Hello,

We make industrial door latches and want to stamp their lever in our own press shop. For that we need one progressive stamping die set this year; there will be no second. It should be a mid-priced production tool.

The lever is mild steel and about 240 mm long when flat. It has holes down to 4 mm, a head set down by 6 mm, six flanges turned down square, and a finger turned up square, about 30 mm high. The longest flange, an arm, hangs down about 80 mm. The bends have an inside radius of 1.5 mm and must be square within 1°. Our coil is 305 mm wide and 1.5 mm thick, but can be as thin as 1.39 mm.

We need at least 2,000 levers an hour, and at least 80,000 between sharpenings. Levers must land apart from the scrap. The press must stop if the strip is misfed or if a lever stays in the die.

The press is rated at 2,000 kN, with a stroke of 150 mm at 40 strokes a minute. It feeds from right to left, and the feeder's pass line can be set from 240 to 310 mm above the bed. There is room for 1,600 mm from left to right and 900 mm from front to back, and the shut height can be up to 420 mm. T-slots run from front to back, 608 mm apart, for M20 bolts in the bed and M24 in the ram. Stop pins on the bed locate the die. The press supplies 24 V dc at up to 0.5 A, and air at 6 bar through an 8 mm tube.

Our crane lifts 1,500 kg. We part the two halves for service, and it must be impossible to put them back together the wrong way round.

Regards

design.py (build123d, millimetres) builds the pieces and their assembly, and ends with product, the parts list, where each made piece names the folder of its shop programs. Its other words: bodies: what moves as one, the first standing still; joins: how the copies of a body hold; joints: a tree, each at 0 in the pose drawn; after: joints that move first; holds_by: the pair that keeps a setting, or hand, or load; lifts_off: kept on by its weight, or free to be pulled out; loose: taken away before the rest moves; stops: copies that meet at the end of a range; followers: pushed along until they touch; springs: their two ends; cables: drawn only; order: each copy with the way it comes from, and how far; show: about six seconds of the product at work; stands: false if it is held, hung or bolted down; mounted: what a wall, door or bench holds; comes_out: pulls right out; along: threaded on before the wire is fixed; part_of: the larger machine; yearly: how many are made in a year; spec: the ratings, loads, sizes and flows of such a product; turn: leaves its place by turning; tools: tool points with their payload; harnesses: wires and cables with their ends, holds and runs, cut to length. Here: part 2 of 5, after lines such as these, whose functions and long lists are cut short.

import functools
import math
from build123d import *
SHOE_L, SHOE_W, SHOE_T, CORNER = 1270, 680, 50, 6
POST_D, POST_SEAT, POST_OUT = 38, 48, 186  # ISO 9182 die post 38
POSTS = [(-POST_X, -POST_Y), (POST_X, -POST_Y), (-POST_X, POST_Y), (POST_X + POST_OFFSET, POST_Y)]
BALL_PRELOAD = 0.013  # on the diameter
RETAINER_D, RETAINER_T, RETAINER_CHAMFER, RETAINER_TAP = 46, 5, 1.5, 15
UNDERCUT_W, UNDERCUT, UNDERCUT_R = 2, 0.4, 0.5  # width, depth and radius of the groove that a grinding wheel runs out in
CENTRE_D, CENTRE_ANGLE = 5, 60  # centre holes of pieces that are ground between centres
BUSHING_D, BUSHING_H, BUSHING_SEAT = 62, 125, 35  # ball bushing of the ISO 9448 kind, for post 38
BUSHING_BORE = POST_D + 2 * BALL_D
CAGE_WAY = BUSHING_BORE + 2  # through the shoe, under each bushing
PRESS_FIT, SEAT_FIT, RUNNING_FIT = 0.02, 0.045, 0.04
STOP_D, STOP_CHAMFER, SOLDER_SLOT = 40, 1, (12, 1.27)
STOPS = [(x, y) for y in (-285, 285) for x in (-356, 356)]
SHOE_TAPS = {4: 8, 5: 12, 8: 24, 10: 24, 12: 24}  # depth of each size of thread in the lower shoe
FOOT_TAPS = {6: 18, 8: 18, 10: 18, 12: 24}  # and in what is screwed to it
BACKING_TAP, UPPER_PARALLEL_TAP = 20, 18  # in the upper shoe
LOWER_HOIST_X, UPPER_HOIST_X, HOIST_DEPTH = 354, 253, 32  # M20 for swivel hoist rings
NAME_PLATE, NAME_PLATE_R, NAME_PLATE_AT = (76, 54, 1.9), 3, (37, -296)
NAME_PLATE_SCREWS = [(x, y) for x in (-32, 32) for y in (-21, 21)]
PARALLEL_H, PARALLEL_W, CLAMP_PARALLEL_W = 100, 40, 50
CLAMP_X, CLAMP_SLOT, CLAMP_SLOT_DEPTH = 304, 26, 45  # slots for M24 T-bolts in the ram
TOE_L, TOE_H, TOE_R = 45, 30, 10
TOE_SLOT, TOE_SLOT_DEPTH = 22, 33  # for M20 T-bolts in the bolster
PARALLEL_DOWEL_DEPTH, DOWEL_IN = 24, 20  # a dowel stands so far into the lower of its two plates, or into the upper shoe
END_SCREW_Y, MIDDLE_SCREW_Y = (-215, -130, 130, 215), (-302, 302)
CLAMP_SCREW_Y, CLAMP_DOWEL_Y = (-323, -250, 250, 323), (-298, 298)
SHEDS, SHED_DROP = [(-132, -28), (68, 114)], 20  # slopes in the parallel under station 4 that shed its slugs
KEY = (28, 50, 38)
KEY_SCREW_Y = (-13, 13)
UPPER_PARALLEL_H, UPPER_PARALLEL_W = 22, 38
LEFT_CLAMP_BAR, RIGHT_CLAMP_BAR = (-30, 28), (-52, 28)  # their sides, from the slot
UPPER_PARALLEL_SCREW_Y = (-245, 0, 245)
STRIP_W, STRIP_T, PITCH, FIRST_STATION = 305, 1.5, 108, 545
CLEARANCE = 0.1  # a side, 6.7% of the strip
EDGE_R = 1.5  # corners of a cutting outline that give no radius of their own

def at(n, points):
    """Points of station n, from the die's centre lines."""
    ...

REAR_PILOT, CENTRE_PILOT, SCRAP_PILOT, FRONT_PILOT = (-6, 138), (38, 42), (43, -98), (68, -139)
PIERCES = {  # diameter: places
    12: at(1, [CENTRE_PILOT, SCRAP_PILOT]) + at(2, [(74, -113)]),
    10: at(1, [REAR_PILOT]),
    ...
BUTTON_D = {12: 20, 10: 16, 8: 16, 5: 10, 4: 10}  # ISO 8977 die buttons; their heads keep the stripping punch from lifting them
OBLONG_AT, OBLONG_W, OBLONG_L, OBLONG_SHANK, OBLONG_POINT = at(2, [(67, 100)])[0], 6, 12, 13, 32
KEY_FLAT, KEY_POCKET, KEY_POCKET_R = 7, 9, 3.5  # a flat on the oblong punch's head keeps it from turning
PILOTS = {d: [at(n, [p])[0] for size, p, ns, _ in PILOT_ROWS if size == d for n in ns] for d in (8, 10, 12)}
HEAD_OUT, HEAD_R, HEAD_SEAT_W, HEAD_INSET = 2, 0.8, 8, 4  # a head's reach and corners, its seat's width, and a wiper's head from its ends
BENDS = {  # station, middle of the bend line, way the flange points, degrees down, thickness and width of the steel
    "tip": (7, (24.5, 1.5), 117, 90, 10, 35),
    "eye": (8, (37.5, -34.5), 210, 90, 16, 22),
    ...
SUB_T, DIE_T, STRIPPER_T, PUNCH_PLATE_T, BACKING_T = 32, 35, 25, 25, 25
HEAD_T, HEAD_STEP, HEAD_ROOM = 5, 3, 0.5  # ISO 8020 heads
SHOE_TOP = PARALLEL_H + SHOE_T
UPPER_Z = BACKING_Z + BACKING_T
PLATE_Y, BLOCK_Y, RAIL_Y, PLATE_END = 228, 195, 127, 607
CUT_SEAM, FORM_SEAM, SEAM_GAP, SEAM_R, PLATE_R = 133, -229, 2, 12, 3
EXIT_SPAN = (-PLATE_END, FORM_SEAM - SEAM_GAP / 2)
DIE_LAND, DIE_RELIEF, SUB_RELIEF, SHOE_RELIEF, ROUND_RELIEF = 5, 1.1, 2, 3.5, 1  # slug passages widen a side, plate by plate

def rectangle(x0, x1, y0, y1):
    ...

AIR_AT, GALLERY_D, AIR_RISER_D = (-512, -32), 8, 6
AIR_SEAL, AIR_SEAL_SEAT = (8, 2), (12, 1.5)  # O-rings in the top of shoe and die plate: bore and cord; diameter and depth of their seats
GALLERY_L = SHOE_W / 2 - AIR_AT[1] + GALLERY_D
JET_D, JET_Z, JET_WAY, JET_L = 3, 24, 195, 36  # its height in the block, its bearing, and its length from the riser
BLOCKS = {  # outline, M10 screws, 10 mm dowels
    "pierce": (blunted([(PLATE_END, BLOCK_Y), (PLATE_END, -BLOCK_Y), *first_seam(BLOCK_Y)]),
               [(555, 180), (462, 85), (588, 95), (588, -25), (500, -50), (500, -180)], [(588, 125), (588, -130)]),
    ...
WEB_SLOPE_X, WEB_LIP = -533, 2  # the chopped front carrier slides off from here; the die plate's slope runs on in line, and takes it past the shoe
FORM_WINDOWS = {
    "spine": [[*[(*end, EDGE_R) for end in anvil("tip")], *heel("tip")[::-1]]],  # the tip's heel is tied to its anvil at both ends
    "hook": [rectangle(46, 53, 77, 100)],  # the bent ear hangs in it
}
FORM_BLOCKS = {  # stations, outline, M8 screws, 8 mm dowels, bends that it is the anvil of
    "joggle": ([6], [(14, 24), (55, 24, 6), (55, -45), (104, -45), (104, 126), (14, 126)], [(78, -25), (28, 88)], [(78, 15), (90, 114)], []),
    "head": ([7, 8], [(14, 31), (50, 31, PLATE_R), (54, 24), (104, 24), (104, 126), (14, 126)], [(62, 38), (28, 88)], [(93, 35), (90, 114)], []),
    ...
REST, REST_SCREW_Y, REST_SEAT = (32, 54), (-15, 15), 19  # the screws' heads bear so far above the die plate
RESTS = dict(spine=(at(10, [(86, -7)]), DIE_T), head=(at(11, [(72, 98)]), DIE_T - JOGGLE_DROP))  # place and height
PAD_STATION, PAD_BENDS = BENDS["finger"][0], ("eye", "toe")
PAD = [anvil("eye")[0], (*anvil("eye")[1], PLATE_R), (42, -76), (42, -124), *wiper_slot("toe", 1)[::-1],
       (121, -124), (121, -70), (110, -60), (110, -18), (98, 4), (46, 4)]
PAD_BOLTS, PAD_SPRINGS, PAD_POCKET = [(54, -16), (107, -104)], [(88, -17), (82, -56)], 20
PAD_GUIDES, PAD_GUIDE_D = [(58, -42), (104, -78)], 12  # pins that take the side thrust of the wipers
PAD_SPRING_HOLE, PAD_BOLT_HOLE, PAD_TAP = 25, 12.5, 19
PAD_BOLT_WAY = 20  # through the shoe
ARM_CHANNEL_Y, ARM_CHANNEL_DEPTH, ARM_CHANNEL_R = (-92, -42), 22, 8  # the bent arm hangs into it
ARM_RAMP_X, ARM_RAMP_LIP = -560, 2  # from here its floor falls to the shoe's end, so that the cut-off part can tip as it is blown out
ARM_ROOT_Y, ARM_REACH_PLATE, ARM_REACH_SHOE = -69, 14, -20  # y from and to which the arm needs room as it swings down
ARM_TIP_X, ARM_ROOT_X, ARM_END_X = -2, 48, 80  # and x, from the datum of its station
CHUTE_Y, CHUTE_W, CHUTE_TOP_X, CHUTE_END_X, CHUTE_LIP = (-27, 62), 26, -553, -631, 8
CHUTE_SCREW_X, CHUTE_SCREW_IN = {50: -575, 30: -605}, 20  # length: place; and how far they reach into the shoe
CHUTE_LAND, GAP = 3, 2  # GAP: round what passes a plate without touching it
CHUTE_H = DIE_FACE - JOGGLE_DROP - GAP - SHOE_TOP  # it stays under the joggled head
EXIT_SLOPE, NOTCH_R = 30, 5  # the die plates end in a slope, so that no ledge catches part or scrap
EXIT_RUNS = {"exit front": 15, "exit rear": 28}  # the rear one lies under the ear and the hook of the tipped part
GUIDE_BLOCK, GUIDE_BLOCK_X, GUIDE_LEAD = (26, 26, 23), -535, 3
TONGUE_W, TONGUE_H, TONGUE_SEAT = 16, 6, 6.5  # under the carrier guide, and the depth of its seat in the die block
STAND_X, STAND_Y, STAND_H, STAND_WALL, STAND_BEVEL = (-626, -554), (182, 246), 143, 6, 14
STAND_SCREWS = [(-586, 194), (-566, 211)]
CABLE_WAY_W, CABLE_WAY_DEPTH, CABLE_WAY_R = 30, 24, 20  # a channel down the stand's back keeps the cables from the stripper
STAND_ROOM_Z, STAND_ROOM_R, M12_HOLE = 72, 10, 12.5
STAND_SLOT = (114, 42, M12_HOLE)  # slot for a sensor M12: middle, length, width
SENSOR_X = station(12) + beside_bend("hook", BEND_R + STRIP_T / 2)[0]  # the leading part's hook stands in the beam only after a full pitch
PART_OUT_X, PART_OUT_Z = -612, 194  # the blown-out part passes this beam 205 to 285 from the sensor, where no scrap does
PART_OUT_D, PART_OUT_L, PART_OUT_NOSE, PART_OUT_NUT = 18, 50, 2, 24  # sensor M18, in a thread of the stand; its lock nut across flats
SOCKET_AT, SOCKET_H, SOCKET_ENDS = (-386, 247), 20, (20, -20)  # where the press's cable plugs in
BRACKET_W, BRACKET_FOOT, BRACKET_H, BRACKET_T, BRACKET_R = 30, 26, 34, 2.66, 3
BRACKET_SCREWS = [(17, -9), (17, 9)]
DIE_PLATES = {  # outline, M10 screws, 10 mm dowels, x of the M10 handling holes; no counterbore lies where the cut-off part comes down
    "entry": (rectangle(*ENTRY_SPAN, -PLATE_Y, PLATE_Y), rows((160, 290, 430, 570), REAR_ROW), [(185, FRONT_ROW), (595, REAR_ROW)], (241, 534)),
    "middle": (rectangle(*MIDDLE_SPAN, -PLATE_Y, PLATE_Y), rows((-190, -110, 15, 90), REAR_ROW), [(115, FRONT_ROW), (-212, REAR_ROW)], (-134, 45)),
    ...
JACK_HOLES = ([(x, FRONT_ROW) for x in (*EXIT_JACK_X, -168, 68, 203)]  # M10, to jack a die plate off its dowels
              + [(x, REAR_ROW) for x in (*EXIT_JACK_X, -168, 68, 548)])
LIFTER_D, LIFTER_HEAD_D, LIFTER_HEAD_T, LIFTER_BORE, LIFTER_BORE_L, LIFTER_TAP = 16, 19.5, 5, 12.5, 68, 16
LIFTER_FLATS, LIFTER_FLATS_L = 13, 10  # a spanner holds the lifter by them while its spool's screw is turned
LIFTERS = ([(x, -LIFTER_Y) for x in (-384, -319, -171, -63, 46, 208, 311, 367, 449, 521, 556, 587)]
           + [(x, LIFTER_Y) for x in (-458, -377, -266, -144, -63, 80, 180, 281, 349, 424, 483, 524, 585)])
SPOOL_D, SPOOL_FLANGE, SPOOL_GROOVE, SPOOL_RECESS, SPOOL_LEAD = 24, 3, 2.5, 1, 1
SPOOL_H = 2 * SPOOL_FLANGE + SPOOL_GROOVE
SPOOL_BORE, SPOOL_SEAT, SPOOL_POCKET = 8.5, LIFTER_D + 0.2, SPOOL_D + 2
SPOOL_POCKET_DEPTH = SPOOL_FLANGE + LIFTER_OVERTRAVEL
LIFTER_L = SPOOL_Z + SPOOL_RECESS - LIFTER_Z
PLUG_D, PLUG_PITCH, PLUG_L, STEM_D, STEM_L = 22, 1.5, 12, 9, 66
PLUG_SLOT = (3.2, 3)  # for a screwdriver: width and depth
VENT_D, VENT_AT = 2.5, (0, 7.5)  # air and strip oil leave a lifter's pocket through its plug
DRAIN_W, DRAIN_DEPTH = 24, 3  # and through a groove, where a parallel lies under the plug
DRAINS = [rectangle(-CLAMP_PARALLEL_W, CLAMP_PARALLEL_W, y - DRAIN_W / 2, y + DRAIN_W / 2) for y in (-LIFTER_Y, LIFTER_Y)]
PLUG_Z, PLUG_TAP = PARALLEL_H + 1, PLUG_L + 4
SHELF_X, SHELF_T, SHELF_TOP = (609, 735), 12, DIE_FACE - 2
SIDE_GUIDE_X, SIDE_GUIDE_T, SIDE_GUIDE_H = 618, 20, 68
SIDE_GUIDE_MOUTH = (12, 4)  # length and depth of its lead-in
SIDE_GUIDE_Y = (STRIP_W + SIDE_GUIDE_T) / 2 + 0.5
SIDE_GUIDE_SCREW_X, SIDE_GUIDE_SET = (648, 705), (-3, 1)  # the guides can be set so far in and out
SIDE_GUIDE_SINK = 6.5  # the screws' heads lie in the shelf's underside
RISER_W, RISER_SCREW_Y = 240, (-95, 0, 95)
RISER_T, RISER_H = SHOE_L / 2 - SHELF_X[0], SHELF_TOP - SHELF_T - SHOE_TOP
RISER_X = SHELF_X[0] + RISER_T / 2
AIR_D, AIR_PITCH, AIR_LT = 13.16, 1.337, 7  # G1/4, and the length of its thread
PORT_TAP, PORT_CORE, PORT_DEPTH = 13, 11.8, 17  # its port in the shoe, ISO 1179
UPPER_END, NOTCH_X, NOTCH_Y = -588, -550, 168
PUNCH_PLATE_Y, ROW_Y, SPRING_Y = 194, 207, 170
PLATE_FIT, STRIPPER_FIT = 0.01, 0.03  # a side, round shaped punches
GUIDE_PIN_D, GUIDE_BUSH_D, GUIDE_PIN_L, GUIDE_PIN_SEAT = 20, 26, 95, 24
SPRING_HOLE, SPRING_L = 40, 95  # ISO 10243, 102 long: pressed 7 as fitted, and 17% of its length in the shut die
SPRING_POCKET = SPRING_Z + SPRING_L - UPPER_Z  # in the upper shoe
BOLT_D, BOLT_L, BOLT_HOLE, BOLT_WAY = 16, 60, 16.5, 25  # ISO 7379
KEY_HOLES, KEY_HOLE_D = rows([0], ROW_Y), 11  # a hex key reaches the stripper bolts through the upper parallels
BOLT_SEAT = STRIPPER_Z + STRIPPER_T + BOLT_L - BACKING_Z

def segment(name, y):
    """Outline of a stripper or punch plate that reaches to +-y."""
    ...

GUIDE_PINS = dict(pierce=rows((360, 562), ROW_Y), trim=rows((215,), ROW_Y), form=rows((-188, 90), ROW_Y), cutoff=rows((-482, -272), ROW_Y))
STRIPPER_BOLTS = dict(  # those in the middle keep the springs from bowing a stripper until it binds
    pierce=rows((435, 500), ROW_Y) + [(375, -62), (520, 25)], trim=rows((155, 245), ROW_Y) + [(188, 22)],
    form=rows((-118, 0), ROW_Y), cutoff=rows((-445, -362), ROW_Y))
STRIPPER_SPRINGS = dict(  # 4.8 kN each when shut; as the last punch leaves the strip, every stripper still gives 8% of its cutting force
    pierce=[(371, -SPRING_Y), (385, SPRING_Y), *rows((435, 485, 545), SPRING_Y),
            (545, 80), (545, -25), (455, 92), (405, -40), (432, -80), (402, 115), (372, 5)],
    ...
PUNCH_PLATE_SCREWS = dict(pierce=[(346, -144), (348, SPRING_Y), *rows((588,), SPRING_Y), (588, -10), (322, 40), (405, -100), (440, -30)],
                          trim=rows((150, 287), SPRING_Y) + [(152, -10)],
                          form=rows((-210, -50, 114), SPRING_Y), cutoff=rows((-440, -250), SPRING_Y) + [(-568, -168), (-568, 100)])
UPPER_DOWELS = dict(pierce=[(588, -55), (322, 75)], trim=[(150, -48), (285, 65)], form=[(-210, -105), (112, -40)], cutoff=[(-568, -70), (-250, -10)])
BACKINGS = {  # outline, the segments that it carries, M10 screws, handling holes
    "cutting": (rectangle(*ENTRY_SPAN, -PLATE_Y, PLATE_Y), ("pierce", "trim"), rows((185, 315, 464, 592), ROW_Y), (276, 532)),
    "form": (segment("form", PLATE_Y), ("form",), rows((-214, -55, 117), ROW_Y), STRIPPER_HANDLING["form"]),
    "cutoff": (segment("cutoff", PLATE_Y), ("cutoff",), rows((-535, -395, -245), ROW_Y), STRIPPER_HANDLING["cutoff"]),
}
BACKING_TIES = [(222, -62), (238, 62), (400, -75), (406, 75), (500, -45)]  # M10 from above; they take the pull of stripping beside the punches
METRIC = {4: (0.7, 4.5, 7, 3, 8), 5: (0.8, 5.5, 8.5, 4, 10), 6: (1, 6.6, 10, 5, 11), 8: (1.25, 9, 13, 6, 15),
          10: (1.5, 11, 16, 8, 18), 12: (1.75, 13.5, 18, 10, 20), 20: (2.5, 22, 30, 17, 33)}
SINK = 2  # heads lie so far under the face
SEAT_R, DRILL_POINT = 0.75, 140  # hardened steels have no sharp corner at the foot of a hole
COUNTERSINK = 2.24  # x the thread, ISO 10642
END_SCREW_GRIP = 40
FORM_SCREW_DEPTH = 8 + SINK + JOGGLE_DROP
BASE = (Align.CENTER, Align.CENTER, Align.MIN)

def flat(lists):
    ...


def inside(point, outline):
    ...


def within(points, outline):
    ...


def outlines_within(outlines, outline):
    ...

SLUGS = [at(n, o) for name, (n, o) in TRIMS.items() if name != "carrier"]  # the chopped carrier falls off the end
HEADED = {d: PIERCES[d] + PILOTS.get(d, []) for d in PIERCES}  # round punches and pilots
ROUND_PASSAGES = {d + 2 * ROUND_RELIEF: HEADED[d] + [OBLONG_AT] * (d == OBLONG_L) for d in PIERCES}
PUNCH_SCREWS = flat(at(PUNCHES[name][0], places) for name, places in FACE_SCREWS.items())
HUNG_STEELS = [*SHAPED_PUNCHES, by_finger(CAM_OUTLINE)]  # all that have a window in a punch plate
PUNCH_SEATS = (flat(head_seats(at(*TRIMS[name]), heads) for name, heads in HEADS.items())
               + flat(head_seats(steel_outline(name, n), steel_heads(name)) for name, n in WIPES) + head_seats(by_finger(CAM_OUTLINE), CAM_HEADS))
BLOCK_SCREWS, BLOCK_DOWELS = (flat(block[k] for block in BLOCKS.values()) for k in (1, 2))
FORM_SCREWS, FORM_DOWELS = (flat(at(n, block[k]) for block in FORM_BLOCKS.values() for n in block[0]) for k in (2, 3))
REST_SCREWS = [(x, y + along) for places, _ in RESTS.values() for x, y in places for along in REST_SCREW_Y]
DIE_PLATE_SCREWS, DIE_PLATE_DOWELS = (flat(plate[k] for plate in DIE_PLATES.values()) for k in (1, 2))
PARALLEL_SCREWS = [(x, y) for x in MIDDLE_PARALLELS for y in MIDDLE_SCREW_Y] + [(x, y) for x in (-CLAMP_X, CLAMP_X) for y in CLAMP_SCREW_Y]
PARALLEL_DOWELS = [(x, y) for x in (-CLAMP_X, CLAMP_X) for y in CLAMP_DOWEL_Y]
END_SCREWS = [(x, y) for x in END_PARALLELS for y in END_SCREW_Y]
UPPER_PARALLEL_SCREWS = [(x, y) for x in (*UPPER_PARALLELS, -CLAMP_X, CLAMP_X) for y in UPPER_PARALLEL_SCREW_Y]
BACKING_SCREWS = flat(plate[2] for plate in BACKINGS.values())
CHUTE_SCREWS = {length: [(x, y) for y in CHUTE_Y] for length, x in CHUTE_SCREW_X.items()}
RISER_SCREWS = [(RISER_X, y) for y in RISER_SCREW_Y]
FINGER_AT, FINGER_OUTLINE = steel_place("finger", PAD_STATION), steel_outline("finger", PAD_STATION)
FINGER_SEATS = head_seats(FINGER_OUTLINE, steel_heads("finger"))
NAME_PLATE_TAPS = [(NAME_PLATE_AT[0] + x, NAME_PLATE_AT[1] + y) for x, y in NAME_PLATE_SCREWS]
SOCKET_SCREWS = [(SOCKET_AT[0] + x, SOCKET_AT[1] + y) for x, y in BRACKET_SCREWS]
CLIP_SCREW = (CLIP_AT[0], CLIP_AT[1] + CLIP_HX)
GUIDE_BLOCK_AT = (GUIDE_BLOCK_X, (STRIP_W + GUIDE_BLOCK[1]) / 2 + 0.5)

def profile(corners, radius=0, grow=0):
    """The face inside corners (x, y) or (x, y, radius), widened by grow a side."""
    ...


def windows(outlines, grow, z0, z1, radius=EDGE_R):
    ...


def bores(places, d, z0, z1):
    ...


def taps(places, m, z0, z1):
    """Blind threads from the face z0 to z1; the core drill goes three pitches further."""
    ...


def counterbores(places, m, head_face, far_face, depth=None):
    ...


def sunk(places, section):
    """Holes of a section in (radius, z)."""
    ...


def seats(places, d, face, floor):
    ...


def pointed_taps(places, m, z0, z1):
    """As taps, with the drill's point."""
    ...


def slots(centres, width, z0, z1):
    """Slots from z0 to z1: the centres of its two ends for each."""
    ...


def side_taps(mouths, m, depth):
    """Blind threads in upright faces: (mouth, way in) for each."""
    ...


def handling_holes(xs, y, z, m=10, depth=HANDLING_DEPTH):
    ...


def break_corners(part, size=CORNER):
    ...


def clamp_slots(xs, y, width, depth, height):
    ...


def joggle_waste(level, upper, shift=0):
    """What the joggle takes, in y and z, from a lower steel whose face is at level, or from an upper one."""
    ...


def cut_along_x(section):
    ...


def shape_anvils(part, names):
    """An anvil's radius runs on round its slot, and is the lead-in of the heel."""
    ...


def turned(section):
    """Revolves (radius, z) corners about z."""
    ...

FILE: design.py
def undercuts(grooves):
    """(diameter beside it, z of its lower flank) for each."""
    for d, z in grooves:
        revolve(Plane.XZ * profile(rectangle(d / 2 - UNDERCUT, d, z, z + UNDERCUT_W), UNDERCUT_R), Axis.Z, mode=Mode.SUBTRACT)


def centre_hole(z, inward, d=CENTRE_D):
    depth = d / 2 / math.tan(math.radians(CENTRE_ANGLE / 2))
    revolve(Plane.XZ * profile([(0, z), (d / 2, z), (0, z + inward * depth)]), Axis.Z, mode=Mode.SUBTRACT)


def arm_room(reach, end=ARM_END_X):
    """The channel that the bent arm runs out in, and the room in which it swings down."""
    (y0, y1), n = ARM_CHANNEL_Y, BENDS["arm"][0]
    swing = [(ARM_ROOT_X, y0), (ARM_ROOT_X, ARM_ROOT_Y), (end, ARM_ROOT_Y), (end, reach), (ARM_TIP_X, reach), (ARM_TIP_X, y1)]
    return [(-SHOE_L, y0), *at(n, swing), (-SHOE_L, y1)]


def arm_ramp():
    """What the ramp takes from the channel's floor, in x and z."""
    floor = SHOE_T - ARM_CHANNEL_DEPTH
    return [(-SHOE_L / 2, ARM_RAMP_LIP), (ARM_RAMP_X, floor), (-SHOE_L / 2, floor)]


def slug_passages(outline, relief, thickness):
    windows(outlines_within(SLUGS, outline), relief, 0, thickness)
    for d, places in ROUND_PASSAGES.items():
        bores(within(places, outline), d, 0, thickness)


def air_riser(z0, top):
    bores([AIR_AT], AIR_RISER_D, z0, top)
    bores([AIR_AT], AIR_SEAL_SEAT[0], top - AIR_SEAL_SEAT[1], top)


# ---------------------------------------------------------------- die set
AIR_PORT = Pos(AIR_AT[0], SHOE_W / 2, SHOE_T / 2) * Rot(90, 0, 0)  # z points into the shoe


def make_lower_shoe():
    with BuildPart() as shoe:
        Box(SHOE_L, SHOE_W, SHOE_T, align=BASE)
        break_corners(shoe)
        handling_holes((-LOWER_HOIST_X, LOWER_HOIST_X), SHOE_W / 2, SHOE_T / 2, 20, HOIST_DEPTH)
        bores(POSTS, BUSHING_D, SHOE_T - BUSHING_SEAT, SHOE_T)
        bores(POSTS, CAGE_WAY, 0, SHOE_T)
        windows([arm_room(ARM_REACH_SHOE)], 0, SHOE_T - ARM_CHANNEL_DEPTH, SHOE_T, ARM_CHANNEL_R)
        extrude(Plane.XZ.offset(-ARM_CHANNEL_Y[1]) * profile(arm_ramp()), ARM_CHANNEL_Y[1] - ARM_CHANNEL_Y[0], mode=Mode.SUBTRACT)
        counterbores(PARALLEL_SCREWS, 12, SHOE_T, 0)
        counterbores(STOPS, 12, 0, SHOE_T)
        counterbores(STAND_SCREWS, 8, 0, SHOE_T)
        taps(END_SCREWS, 12, 0, SHOE_TAPS[12])
        taps(DIE_PLATE_SCREWS + RISER_SCREWS, 10, SHOE_T, SHOE_T - SHOE_TAPS[10])
        taps(flat(CHUTE_SCREWS.values()), 8, SHOE_T, SHOE_T - SHOE_TAPS[8])
        taps(NAME_PLATE_TAPS, 4, SHOE_T, SHOE_T - SHOE_TAPS[4])
        taps([*SOCKET_SCREWS, CLIP_SCREW], 5, SHOE_T, SHOE_T - SHOE_TAPS[5])
        bores(DIE_PLATE_DOWELS + PARALLEL_DOWELS, 10 - PRESS_FIT, 0, SHOE_T)
        bores(at(PAD_STATION, PAD_BOLTS), PAD_BOLT_WAY, 0, SHOE_T)
        bores(LIFTERS, PLUG_D - PLUG_PITCH, 0, SHOE_T)
        bores(LIFTERS, PLUG_D, 0, PLUG_TAP)
        slug_passages(rectangle(-PLATE_END, PLATE_END, -PLATE_Y, PLATE_Y), SHOE_RELIEF, SHOE_T)
        with Locations(AIR_PORT):
            for d, depth in ((AIR_D, PORT_TAP), (PORT_CORE, PORT_DEPTH), (GALLERY_D, GALLERY_L)):
                Cylinder(d / 2, depth, align=BASE, mode=Mode.SUBTRACT)
        air_riser(SHOE_T / 2, SHOE_T)
    return shoe.part


def make_upper_shoe():
    with BuildPart() as shoe:
        Box(SHOE_L, SHOE_W, SHOE_T, align=BASE)
        break_corners(shoe)
        clamp_slots((-CLAMP_X, CLAMP_X), SHOE_W / 2, CLAMP_SLOT, CLAMP_SLOT_DEPTH, SHOE_T)
        handling_holes((-UPPER_HOIST_X, UPPER_HOIST_X), SHOE_W / 2, SHOE_T / 2, 20, HOIST_DEPTH)
        bores(POSTS, POST_D, 0, SHOE_T)
        bores(flat(STRIPPER_SPRINGS.values()), SPRING_HOLE, 0, SPRING_POCKET)
        taps(BACKING_SCREWS, 10, 0, BACKING_TAP)
        counterbores(BACKING_TIES, 10, SHOE_T, 0)
        taps(UPPER_PARALLEL_SCREWS, 10, SHOE_T, SHOE_T - UPPER_PARALLEL_TAP)
        bores(flat(UPPER_DOWELS.values()), 12 - PRESS_FIT, 0, SHOE_T)
        bores(flat(STRIPPER_BOLTS.values()), BOLT_WAY, 0, SHOE_T)  # the stripper bolts' heads rise into these
    return shoe.part


def make_end_parallel():
    with BuildPart() as bar:
        Box(PARALLEL_W, SHOE_W, PARALLEL_H, align=BASE)
        break_corners(bar)
        counterbores([(0, y) for y in END_SCREW_Y], 12, 0, PARALLEL_H, PARALLEL_H - END_SCREW_GRIP)
        side_taps([((PARALLEL_W / 2, y, KEY[2] / 2), (-1, 0, 0)) for y in KEY_SCREW_Y], 10, FOOT_TAPS[10])
    return bar.part


def make_middle_parallel():
    with BuildPart() as bar:
        Box(PARALLEL_W, SHOE_W, PARALLEL_H, align=BASE)
        break_corners(bar, CORNER / 2)
        taps([(0, y) for y in MIDDLE_SCREW_Y], 12, PARALLEL_H, PARALLEL_H - FOOT_TAPS[12])
        windows(DRAINS, 0, PARALLEL_H - DRAIN_DEPTH, PARALLEL_H, 0)
    return bar.part


def clamp_parallel_side():
    y, toe = SHOE_W / 2, SHOE_W / 2 + TOE_L
    return [(-toe, 0), (toe, 0), (toe, TOE_H), (y, TOE_H, TOE_R), (y, PARALLEL_H), (-y, PARALLEL_H), (-y, TOE_H, TOE_R), (-toe, TOE_H)]


def make_clamp_parallel(sheds=()):
    with BuildPart() as bar:
        extrude(Plane.YZ * profile(clamp_parallel_side()), CLAMP_PARALLEL_W / 2, both=True)
        clamp_slots([0], SHOE_W / 2 + TOE_L, TOE_SLOT, TOE_SLOT_DEPTH, TOE_H)
        taps([(0, y) for y in CLAMP_SCREW_Y], 12, PARALLEL_H, PARALLEL_H - FOOT_TAPS[12])
        bores([(0, y) for y in CLAMP_DOWEL_Y], 10 + PRESS_FIT, PARALLEL_H - PARALLEL_DOWEL_DEPTH, PARALLEL_H)
        windows(DRAINS, 0, PARALLEL_H - DRAIN_DEPTH, PARALLEL_H, 0)
        x = CLAMP_PARALLEL_W / 2
        slope = [(x, PARALLEL_H), (-x, PARALLEL_H), (-x, PARALLEL_H - SHED_DROP - 2 * x), (x, PARALLEL_H - SHED_DROP)]
        for y0, y1 in sheds:
            extrude(Plane.XZ.offset(-y1) * profile(slope), y1 - y0, mode=Mode.SUBTRACT)
    return bar.part


def make_shedding_parallel():
    return make_clamp_parallel(SHEDS)


def make_locating_key():
    """Lies on its seating face; it sets the die against the bolster's stop pins."""
    with BuildPart() as key:
        Box(KEY[2], KEY[1], KEY[0], align=BASE)
        chamfer(key.edges().group_by(Axis.Z)[-1].filter_by(Axis.X), CORNER / 2)
        counterbores([(0, y) for y in KEY_SCREW_Y], 10, KEY[0], 0)
    return key.part


def upper_bar(x0, x1, slotted):
    with BuildPart() as bar:
        extrude(profile(rectangle(x0, x1, -SHOE_W / 2, SHOE_W / 2)), UPPER_PARALLEL_H)
        break_corners(bar)
        if slotted:
            clamp_slots([0], SHOE_W / 2, CLAMP_SLOT, CLAMP_SLOT_DEPTH, UPPER_PARALLEL_H)
        else:
            bores(KEY_HOLES, KEY_HOLE_D, 0, UPPER_PARALLEL_H)
        counterbores([(0, y) for y in UPPER_PARALLEL_SCREW_Y], 10, UPPER_PARALLEL_H, 0)
    return bar.part


def make_upper_parallel():
    return upper_bar(-UPPER_PARALLEL_W / 2, UPPER_PARALLEL_W / 2, slotted=False)


def make_left_clamp_bar():
    return upper_bar(*LEFT_CLAMP_BAR, slotted=True)


def make_right_clamp_bar():
    return upper_bar(*RIGHT_CLAMP_BAR, slotted=True)


def post_section():
    r, seat, top = (POST_D + BALL_PRELOAD) / 2, (POST_D + SEAT_FIT) / 2, POST_OUT + POST_SEAT
    return [(0, 0), (r - 1, 0), (r, 1), (r, POST_OUT + 1), (seat, POST_OUT + 1), (seat, top - 3), (seat - 0.8, top), (0, top)]


def make_guide_post():
    with BuildPart() as post:
        turned(post_section())
        undercuts([(POST_D, POST_OUT)])
        taps([(0, 0)], 6, 0, RETAINER_TAP)
        centre_hole(0, 1, CENTRE_D + 3)
        centre_hole(POST_OUT + POST_SEAT, -1)
    return post.part


def make_cage_retainer():
    with BuildPart() as washer:
        Cylinder(RETAINER_D / 2, RETAINER_T, align=BASE)
        chamfer(washer.edges().group_by(Axis.Z)[-1], RETAINER_CHAMFER)
        with Locations((0, 0, RETAINER_T)):
            CounterSinkHole(METRIC[6][1] / 2, COUNTERSINK * 6 / 2, counter_sink_angle=90)
    return washer.part


def bushing_section():
    r, seat, bore, top = BUSHING_D / 2, (BUSHING_D + SEAT_FIT) / 2, BUSHING_BORE / 2, BUSHING_SEAT + BUSHING_H
    return [(bore, 0), (seat - 0.8, 0), (seat, 3), (seat, BUSHING_SEAT - 1), (r, BUSHING_SEAT - 1), (r, top - 1), (r - 1, top), (bore + 1.5, top), (bore, top - 6)]


def make_guide_bushing():
    with BuildPart() as bushing:
        turned(bushing_section())
        undercuts([(BUSHING_D, BUSHING_SEAT - UNDERCUT_W)])
    return bushing.part


def make_stop_post():
    height = UPPER_Z - SHOE_TOP
    with BuildPart() as post:
        Cylinder(STOP_D / 2, height, align=BASE)
        chamfer(post.edges().filter_by(GeomType.CIRCLE), STOP_CHAMFER)
        with Locations((0, 0, height - SOLDER_SLOT[1])):  # solder is crushed in it to set the ram
            Box(STOP_D, *SOLDER_SLOT, align=BASE, mode=Mode.SUBTRACT)
        taps([(0, 0)], 12, 0, FOOT_TAPS[12])
    return post.part


def make_name_plate():
    with BuildPart() as plate:
        with BuildSketch():
            RectangleRounded(*NAME_PLATE[:2], NAME_PLATE_R)
        extrude(amount=NAME_PLATE[2])
        bores(NAME_PLATE_SCREWS, METRIC[4][1], 0, NAME_PLATE[2])
    return plate.part


# ---------------------------------------------------------------- die plates, blocks and rails
def die_plate(name):
    outline, screws, dowels, handling = DIE_PLATES[name]
    with BuildPart() as plate:
        extrude(profile(outline), SUB_T)
        break_corners(plate, CORNER / 2)
        handling_holes(handling, PLATE_Y, SUB_T / 2)
        counterbores(screws, 10, SUB_T, 0)
        bores(dowels, 10 + PRESS_FIT, 0, SUB_T)
        bores(within(BLOCK_SCREWS + JACK_HOLES, outline), 10, 0, SUB_T)
        bores(within(BLOCK_DOWELS, outline), 10 - PRESS_FIT, 0, SUB_T)
        bores(within([*FORM_SCREWS, *REST_SCREWS, GUIDE_BLOCK_AT], outline), 8, 0, SUB_T)
        bores(within(FORM_DOWELS, outline), 8 - PRESS_FIT, 0, SUB_T)
        bores(within(LIFTERS, outline), PLUG_D - PLUG_PITCH, 0, SUB_T)
        slug_passages(outline, SUB_RELIEF, SUB_T)
    return plate.part


def make_entry_die_plate():
    return die_plate("entry")


def make_middle_die_plate():
    with BuildPart() as plate:
        add(die_plate("middle"))
        bores(at(PAD_STATION, PAD_BOLTS), PAD_BOLT_HOLE, 0, SUB_T)
        bores(at(PAD_STATION, PAD_GUIDES), PAD_GUIDE_D - PRESS_FIT, 0, SUB_T)
        bores(at(PAD_STATION, PAD_SPRINGS), PAD_SPRING_HOLE, 0, SUB_T)
        windows([FINGER_OUTLINE], PLATE_FIT, 0, SUB_T)  # the finger steel stands on the shoe, with its head under this plate
        slots(FINGER_SEATS, HEAD_SEAT_W, 0, HEAD_T)
    return plate.part


def exit_drop(name):
    return EXIT_RUNS[name] * math.tan(math.radians(EXIT_SLOPE))


def exit_die_plate(name):
    x = EXIT_SPAN[0]
    with BuildPart() as plate:
        add(die_plate(name))
        windows([arm_room(ARM_REACH_PLATE, PITCH)], 0, 0, SUB_T, ARM_CHANNEL_R)
        extrude(Plane.XZ * profile([(x, SUB_T - exit_drop(name)), (x + EXIT_RUNS[name], SUB_T), (x, SUB_T)]), SHOE_W, both=True, mode=Mode.SUBTRACT)
    return plate.part


def make_exit_front_die_plate():
    return exit_die_plate("exit front")


def exit_notches():
    """Room for the two chutes, of which the first opens into the channel, and for the sensor stand."""
    front, rear, half = *CHUTE_Y, CHUTE_W / 2 + GAP
    return [rectangle(-SHOE_L, CHUTE_TOP_X + GAP, sum(ARM_CHANNEL_Y) / 2, front + half), rectangle(-SHOE_L, CHUTE_TOP_X + GAP, rear - half, rear + half),
            rectangle(-SHOE_L, NOTCH_X, STAND_Y[0] - GAP, SHOE_W)]


def make_exit_rear_die_plate():
    with BuildPart() as plate:
        add(exit_die_plate("exit rear"))
        windows(exit_notches(), 0, 0, SUB_T, NOTCH_R)
        air_riser(0, SUB_T)
    return plate.part


def die_block(name):
    outline, screws, dowels = BLOCKS[name]
    with BuildPart() as block:
        extrude(profile(outline), DIE_T)
        bores(screws, METRIC[10][1], 0, DIE_T)
        seats(screws, METRIC[10][4], DIE_T, DIE_T - 10 - SINK)
        bores(dowels, 10 + PRESS_FIT, 0, DIE_T)
        bores(within(LIFTERS, outline), LIFTER_D, 0, DIE_T)
        seats(within(LIFTERS, outline), SPOOL_POCKET, DIE_T, DIE_T - SPOOL_POCKET_DEPTH)
        for d in PILOTS:
            bores(within(PILOTS[d], outline), d + 2 * CLEARANCE, 0, DIE_T)
        for d in PIERCES:
            bores(within(PIERCES[d], outline), BUTTON_D[d], 0, DIE_T)
            seats(within(PIERCES[d], outline), BUTTON_D[d] + HEAD_STEP + HEAD_ROOM, 0, HEAD_T)
        windows(outlines_within(SLUGS, outline), DIE_RELIEF, 0, DIE_T - DIE_LAND)
        windows(outlines_within(SLUGS, outline), CLEARANCE, 0, DIE_T)
    return block.part


def oblong(grow, z0, z1, place=OBLONG_AT):
    with BuildSketch(Plane.XY.offset(z0), mode=Mode.PRIVATE) as slot:
        with Locations(place):
            SlotOverall(OBLONG_L + 2 * grow, OBLONG_W + 2 * grow, rotation=90)
    extrude(slot.sketch, z1 - z0, mode=Mode.SUBTRACT)


def make_pierce_die_block():
    with BuildPart() as block:
        add(die_block("pierce"))
        bores([OBLONG_AT], OBLONG_L + 2 * ROUND_RELIEF, 0, DIE_T - DIE_LAND)
        oblong(CLEARANCE, 0, DIE_T)
    return block.part


def make_notch_die_block():
    return die_block("notch")


def make_trim_die_block():
    return die_block("trim")


def make_parting_die_block():
    r, end = AIR_RISER_D / 2, JET_Z + JET_D
    with BuildPart() as block:
        add(die_block("parting"))
        sunk([AIR_AT], [(0, 0), (r, 0), (r, end), (0, end + r / math.tan(math.radians(DRILL_POINT / 2)))])
        with Locations(Pos(*AIR_AT, JET_Z) * Rot(0, 0, JET_WAY) * Rot(0, 90, 0)):
            Cylinder(JET_D / 2, JET_L + 1, align=BASE, mode=Mode.SUBTRACT)
    return block.part


def make_web_die_block():
    x = BLOCKS["web"][0][0][0]
    with BuildPart() as block:
        add(die_block("web"))
        extrude(Plane.XZ * profile([(x, WEB_LIP), (WEB_SLOPE_X, DIE_T), (x, DIE_T)]), PLATE_Y, mode=Mode.SUBTRACT)
    return block.part


def tongue_seat():
    (x, y), reach = GUIDE_BLOCK_AT, GUIDE_BLOCK[0] / 2 + EDGE_R
    return rectangle(x - reach, x + reach, y - TONGUE_W / 2, y + TONGUE_W / 2)


def make_carrier_die_block():
    with BuildPart() as block:
        add(die_block("carrier"))
        windows([tongue_seat()], PLATE_FIT, DIE_T - TONGUE_SEAT, DIE_T)
        fillet(block.faces().filter_by(Axis.Z).sort_by(Axis.Z)[-2].edges(), UNDERCUT_R)
        bores([GUIDE_BLOCK_AT], METRIC[8][1], 0, DIE_T)
    return block.part


def make_middle_front_rail():
    return die_block("middle front")


def make_middle_rear_rail():
    return die_block("middle rear")


def make_exit_front_rail():
    return die_block("exit front")


def make_exit_rear_rail():
    return die_block("exit rear")


def beside_tongue(side):
    """What is cut away on one side of the carrier guide's tongue, in (y, z), with an undercut at the root."""
    flank, far, end = TONGUE_W / 2, GUIDE_BLOCK[1], -TONGUE_H - 1
    corners = [(far, 0), (flank - UNDERCUT, 0, UNDERCUT_R), (flank - UNDERCUT, UNDERCUT - UNDERCUT_W, UNDERCUT_R), (flank, -UNDERCUT_W), (flank, end), (far, end)]
    return [(side * y, *rest) for y, *rest in corners]

def make_carrier_guide():
    """Keeps the rear carrier in line while it is chopped. Its tongue sets it to the strip's edge and keeps it from turning."""
    long, wide, high = GUIDE_BLOCK
    with BuildPart() as guide:
        with Locations((0, 0, -TONGUE_H)):
            Box(long, wide, TONGUE_H + high, align=BASE)
        chamfer(guide.edges().group_by(Axis.Z)[-1].sort_by(Axis.Y)[0], GUIDE_LEAD)
        for side in (-1, 1):
            cut_along_x(beside_tongue(side))
        bores([(0, 0)], METRIC[8][1], -TONGUE_H, high)
        seats([(0, 0)], METRIC[8][4], high, high - 8 - SINK)
    return guide.part


def form_block(name):
    _, outline, screws, dowels, bends = FORM_BLOCKS[name]
    with BuildPart() as block:
        extrude(profile(outline), DIE_T)
        if inside(CENTRE_PILOT, outline):
            cut_along_x(joggle_waste(DIE_T, upper=False))
            bores([CENTRE_PILOT], 12 + 2 * CLEARANCE, 0, DIE_T)
        windows(FORM_WINDOWS.get(name), 0, 0, DIE_T, PLATE_R)
        shape_anvils(block, bends)
        bores(screws, METRIC[8][1], 0, DIE_T)
        seats(screws, METRIC[8][4], DIE_T, DIE_T - FORM_SCREW_DEPTH)
        bores(dowels, 8 + PRESS_FIT, 0, DIE_T)
    return block.part


def make_joggle_steel():
    return form_block("joggle")


def make_head_steel():
    return form_block("head")


def make_spine_steel():
    return form_block("spine")


def make_ear_steel():
    return form_block("ear")


def make_hook_steel():
    return form_block("hook")


def make_arm_steel():
    return form_block("arm")


def strip_rest(name):
    """Catches an overhanging limb of the part as the strip is brought down."""
    height = RESTS[name][1]
    with BuildPart() as block:
        Box(*REST, height, align=BASE)
        break_corners(block, CORNER / 2)
        counterbores([(0, y) for y in REST_SCREW_Y], 8, height, 0, height - REST_SEAT)
    return block.part


def make_spine_rest():
    return strip_rest("spine")


def make_head_rest():
    return strip_rest("head")


def make_pressure_pad():
    """Clamps the arm under the stripper while the finger is wiped up, then bottoms as the anvil for eye and toe."""
    with BuildPart() as pad:
        extrude(profile(PAD), DIE_T)
        shape_anvils(pad, PAD_BENDS)
        seats(PAD_SPRINGS, PAD_SPRING_HOLE, 0, PAD_POCKET)
        bores(PAD_GUIDES, PAD_GUIDE_D + RUNNING_FIT, 0, DIE_T)
        pointed_taps(PAD_BOLTS, 10, 0, PAD_TAP)
    return pad.part


def chute_side():
    end = CHUTE_END_X - CHUTE_TOP_X
    return [(end, 0), (0, 0), (0, CHUTE_H), (-CHUTE_LAND, CHUTE_H), (end, CHUTE_LIP)]


def make_chute():
    with BuildPart() as chute:
        extrude(Plane.XZ * profile(chute_side()), CHUTE_W / 2, both=True)
        for length, x in CHUTE_SCREW_X.items():
            counterbores([(x - CHUTE_TOP_X, 0)], 8, CHUTE_H, 0, CHUTE_H - length + CHUTE_SCREW_IN)
    return chute.part


# ---------------------------------------------------------------- lifters and entry guide
def lifter_section():
    r, head, top = (LIFTER_D - RUNNING_FIT) / 2, LIFTER_HEAD_D / 2, LIFTER_L
    return [(0, 0), (head - 0.5, 0), (head, 0.5), (head, LIFTER_HEAD_T), (r, LIFTER_HEAD_T), (r, top - 0.5), (r - 0.5, top), (0, top)]


def lifter_flats():
    """What the two flats take from its top end."""
    return [rectangle(side * LIFTER_FLATS / 2, side * LIFTER_D, -LIFTER_D, LIFTER_D) for side in (-1, 1)]


def make_lifter():
    with BuildPart() as lifter:
        turned(lifter_section())
        undercuts([(LIFTER_D, LIFTER_HEAD_T)])
        windows(lifter_flats(), 0, LIFTER_L - LIFTER_FLATS_L, LIFTER_L, 0)
        bores([(0, 0)], LIFTER_BORE, 0, LIFTER_BORE_L)  # the spring reaches up into it
        bores([(0, 0)], 8 - METRIC[8][0], 0, LIFTER_L)
        bores([(0, 0)], 8, LIFTER_L - LIFTER_TAP, LIFTER_L)
    return lifter.part


def make_lifter_spool():
    """The strip's edge runs in its groove."""
    r, neck, low, high = SPOOL_D / 2, LIFTER_D / 2, SPOOL_FLANGE, SPOOL_H - SPOOL_FLANGE
    with BuildPart() as spool:
        turned([(0, 0), (r, 0), (r, low - SPOOL_LEAD), (r - SPOOL_LEAD, low), (neck, low, UNDERCUT_R), (neck, high, UNDERCUT_R),
                (r - SPOOL_LEAD, high), (r, high + SPOOL_LEAD), (r, SPOOL_H), (0, SPOOL_H)])
        bores([(0, 0)], SPOOL_SEAT, 0, SPOOL_RECESS)
        bores([(0, 0)], SPOOL_BORE, 0, SPOOL_H)
    return spool.part


def stem_section():
    """The thread runs out over a chamfer at each end."""
    r, stem, top = PLUG_D / 2, STEM_D / 2, PLUG_L + STEM_L
    return [(0, 0), (r - 1, 0), (r, 1), (r, PLUG_L - 1), (r - 1, PLUG_L), (stem, PLUG_L), (stem, top - 3), (stem - 1, top), (0, top)]


def make_spring_stem():
    """Screw plug with the stem that guides a lifter's spring."""
    with BuildPart() as plug:
        turned(stem_section())
        centre_hole(PLUG_L + STEM_L, -1, CENTRE_D - 2)
        Box(PLUG_D, *PLUG_SLOT, align=BASE, mode=Mode.SUBTRACT)
        bores([VENT_AT], VENT_D, 0, PLUG_L)
    return plug.part


def make_shelf_riser():
    with BuildPart() as riser:
        Box(RISER_T, RISER_W, RISER_H, align=BASE)
        bores([(0, y) for y in RISER_SCREW_Y], METRIC[10][1], 0, RISER_H)
    return riser.part


def shelf_outline():
    y = SIDE_GUIDE_Y + SIDE_GUIDE_T / 2
    return rectangle(0, SHELF_X[1] - SHELF_X[0], -y, y)


def shelf_slots():
    """They let the side guides be set to the coil."""
    return [[(x - SHELF_X[0], side * (SIDE_GUIDE_Y + shift)) for shift in SIDE_GUIDE_SET] for x in SIDE_GUIDE_SCREW_X for side in (-1, 1)]


def make_entry_shelf():
    with BuildPart() as shelf:
        extrude(profile(shelf_outline()), SHELF_T)
        with Locations(*[(RISER_X - SHELF_X[0], y, SHELF_T) for y in RISER_SCREW_Y]):
            CounterSinkHole(METRIC[10][1] / 2, COUNTERSINK * 10 / 2, counter_sink_angle=90)
        slots(shelf_slots(), METRIC[6][1], 0, SHELF_T)
        slots(shelf_slots(), METRIC[6][4], 0, SIDE_GUIDE_SINK)
    return shelf.part


def side_guide_outline():
    length, y, corner, (run, lead) = SHELF_X[1] - SIDE_GUIDE_X, SIDE_GUIDE_T / 2, CORNER / 2, SIDE_GUIDE_MOUTH
    half = [(0, corner - y), (corner, -y), (length - run, -y), (length, lead - y)]
    return half + [(u, -v) for u, v in half[::-1]]


def make_side_guide():
    with BuildPart() as guide:
        extrude(profile(side_guide_outline()), SIDE_GUIDE_H)
        taps([(x - SIDE_GUIDE_X, 0) for x in SIDE_GUIDE_SCREW_X], 6, 0, FOOT_TAPS[6])
    return guide.part


def stand_side():
    x0, x1 = (x - SENSOR_X for x in STAND_X)
    return [(x0, 0), (x1, 0), (x1, STAND_H - STAND_BEVEL), (x1 - STAND_BEVEL, STAND_H), (x0, STAND_H)]


def stand_room():
    """For the sensor's nut and plug, open at the side for a spanner."""
    x0, x1, roof, r = STAND_X[0] - SENSOR_X + STAND_WALL, STAND_X[1] - SENSOR_X, STAND_H - STAND_WALL, STAND_ROOM_R
    eave = STAND_BEVEL + STAND_WALL
    return [(x0, STAND_ROOM_Z, r), (x1 + eave, STAND_ROOM_Z), (x1 + eave, roof - eave), (x1, roof - eave), (x1 - eave, roof, r), (x0, roof, r)]


def cable_way():
    """From under the plug down to the shoe, and along it to the clip."""
    w, out, top = CABLE_WAY_W, STAND_X[1] - SENSOR_X + CABLE_WAY_W, STAND_ROOM_Z + CABLE_WAY_W
    return [(-w / 2, top, NOTCH_R), (-w / 2, -w), (out, -w), (out, w), (w / 2, w, CABLE_WAY_R), (w / 2, top)]


def make_sensor_stand():
    """Origin under the sensor, on the face toward the strip."""
    depth = STAND_Y[1] - STAND_Y[0]
    with BuildPart() as stand:
        extrude(Plane.XZ * profile(stand_side()), -depth)
        extrude(Plane.XZ.offset(-STAND_WALL) * profile(stand_room()), -depth, mode=Mode.SUBTRACT)
        extrude(Plane.XZ.offset(-depth) * profile(cable_way()), CABLE_WAY_DEPTH, mode=Mode.SUBTRACT)
        with BuildSketch(Plane.XZ):
            with Locations((0, STAND_SLOT[0])):
                SlotOverall(*STAND_SLOT[1:], rotation=90)
        extrude(amount=-STAND_WALL, mode=Mode.SUBTRACT)
        with BuildSketch(Plane.XZ):
            with Locations((PART_OUT_X - SENSOR_X, PART_OUT_Z - SHOE_TOP)):
                Circle(PART_OUT_D / 2)
        extrude(amount=CABLE_WAY_DEPTH - depth, mode=Mode.SUBTRACT)
        taps([(x - SENSOR_X, y - STAND_Y[0]) for x, y in STAND_SCREWS], 8, 0, FOOT_TAPS[8])
    return stand.part


def make_socket_bracket():
    t, r = BRACKET_T, BRACKET_R
    with BuildPart() as bracket:
        side = [(0, 0, r + t), (BRACKET_FOOT, 0), (BRACKET_FOOT, t), (t, t, r), (t, BRACKET_H), (0, BRACKET_H)]
        extrude(Plane.XZ * profile(side), BRACKET_W / 2, both=True)
        bores(BRACKET_SCREWS, METRIC[5][1], 0, t)
        with BuildSketch(Plane.YZ):
            with Locations((0, SOCKET_H)):
                Circle(M12_HOLE / 2)
        extrude(amount=t, mode=Mode.SUBTRACT)
    return bracket.part


# ---------------------------------------------------------------- backing plates, punch plates and strippers
def carried_by(name):
    """Guide pins, bolts, springs, punch plate screws and dowels in a backing plate."""
    return [flat(table[s] for s in BACKINGS[name][1]) for table in (GUIDE_PINS, STRIPPER_BOLTS, STRIPPER_SPRINGS, PUNCH_PLATE_SCREWS, UPPER_DOWELS)]


def backing_plate(name):
    outline, _, screws, handling = BACKINGS[name]
    pins, bolts, springs, plate_screws, dowels = carried_by(name)
    with BuildPart() as plate:
        extrude(profile(outline, PLATE_R), BACKING_T)
        handling_holes(handling, PLATE_Y, BACKING_T / 2)
        counterbores(screws, 10, 0, BACKING_T)
        bores(plate_screws + within(BACKING_TIES, outline), 10, 0, BACKING_T)
        bores(dowels, 12 + PRESS_FIT, 0, BACKING_T)
        bores(springs, SPRING_HOLE, 0, BACKING_T)
        bores(pins, GUIDE_PIN_D, 0, BACKING_T)
        bores(pins, GUIDE_PIN_SEAT, BACKING_T - HEAD_T, BACKING_T)
        bores(bolts, BOLT_HOLE, 0, BACKING_T)
        bores(bolts, BOLT_WAY, BOLT_SEAT, BACKING_T)
        bores(within(PUNCH_SCREWS, outline), 6, 0, BACKING_T)
    return plate.part


def make_cutting_backing_plate():
    return backing_plate("cutting")


def make_form_backing_plate():
    return backing_plate("form")


def make_cutoff_backing_plate():
    return backing_plate("cutoff")


def punch_plate(name):
    outline = segment(name, PUNCH_PLATE_Y)
    with BuildPart() as plate:
        extrude(profile(outline), PUNCH_PLATE_T)
        counterbores(PUNCH_PLATE_SCREWS[name], 10, 0, PUNCH_PLATE_T)
        bores(UPPER_DOWELS[name], 12 + PRESS_FIT, 0, PUNCH_PLATE_T)
        bores(STRIPPER_SPRINGS[name], SPRING_HOLE, 0, PUNCH_PLATE_T)
        bores(within(STRIPPER_BOLTS[name], outline), BOLT_HOLE, 0, PUNCH_PLATE_T)
        for d, places in HEADED.items():
            bores(within(places, outline), d, 0, PUNCH_PLATE_T)
            bores(within(places, outline), d + HEAD_STEP + HEAD_ROOM, PUNCH_PLATE_T - HEAD_T, PUNCH_PLATE_T)
        windows(outlines_within(HUNG_STEELS, outline), PLATE_FIT, 0, PUNCH_PLATE_T)
        slots(outlines_within(PUNCH_SEATS, outline), HEAD_SEAT_W, PUNCH_PLATE_T - HEAD_T, PUNCH_PLATE_T)
    return plate.part


def key_pocket():
    x, y = OBLONG_AT
    return rectangle(x - KEY_POCKET, x + KEY_FLAT + PLATE_FIT, y - KEY_POCKET, y + KEY_POCKET)


def make_pierce_punch_plate():
    with BuildPart() as plate:
        add(punch_plate("pierce"))
        bores([OBLONG_AT], OBLONG_SHANK, 0, PUNCH_PLATE_T)
        windows([key_pocket()], 0, PUNCH_PLATE_T - HEAD_T, PUNCH_PLATE_T, KEY_POCKET_R)
    return plate.part


def make_trim_punch_plate():
    return punch_plate("trim")


def make_form_punch_plate():
    return punch_plate("form")


def make_cutoff_punch_plate():
    return punch_plate("cutoff")
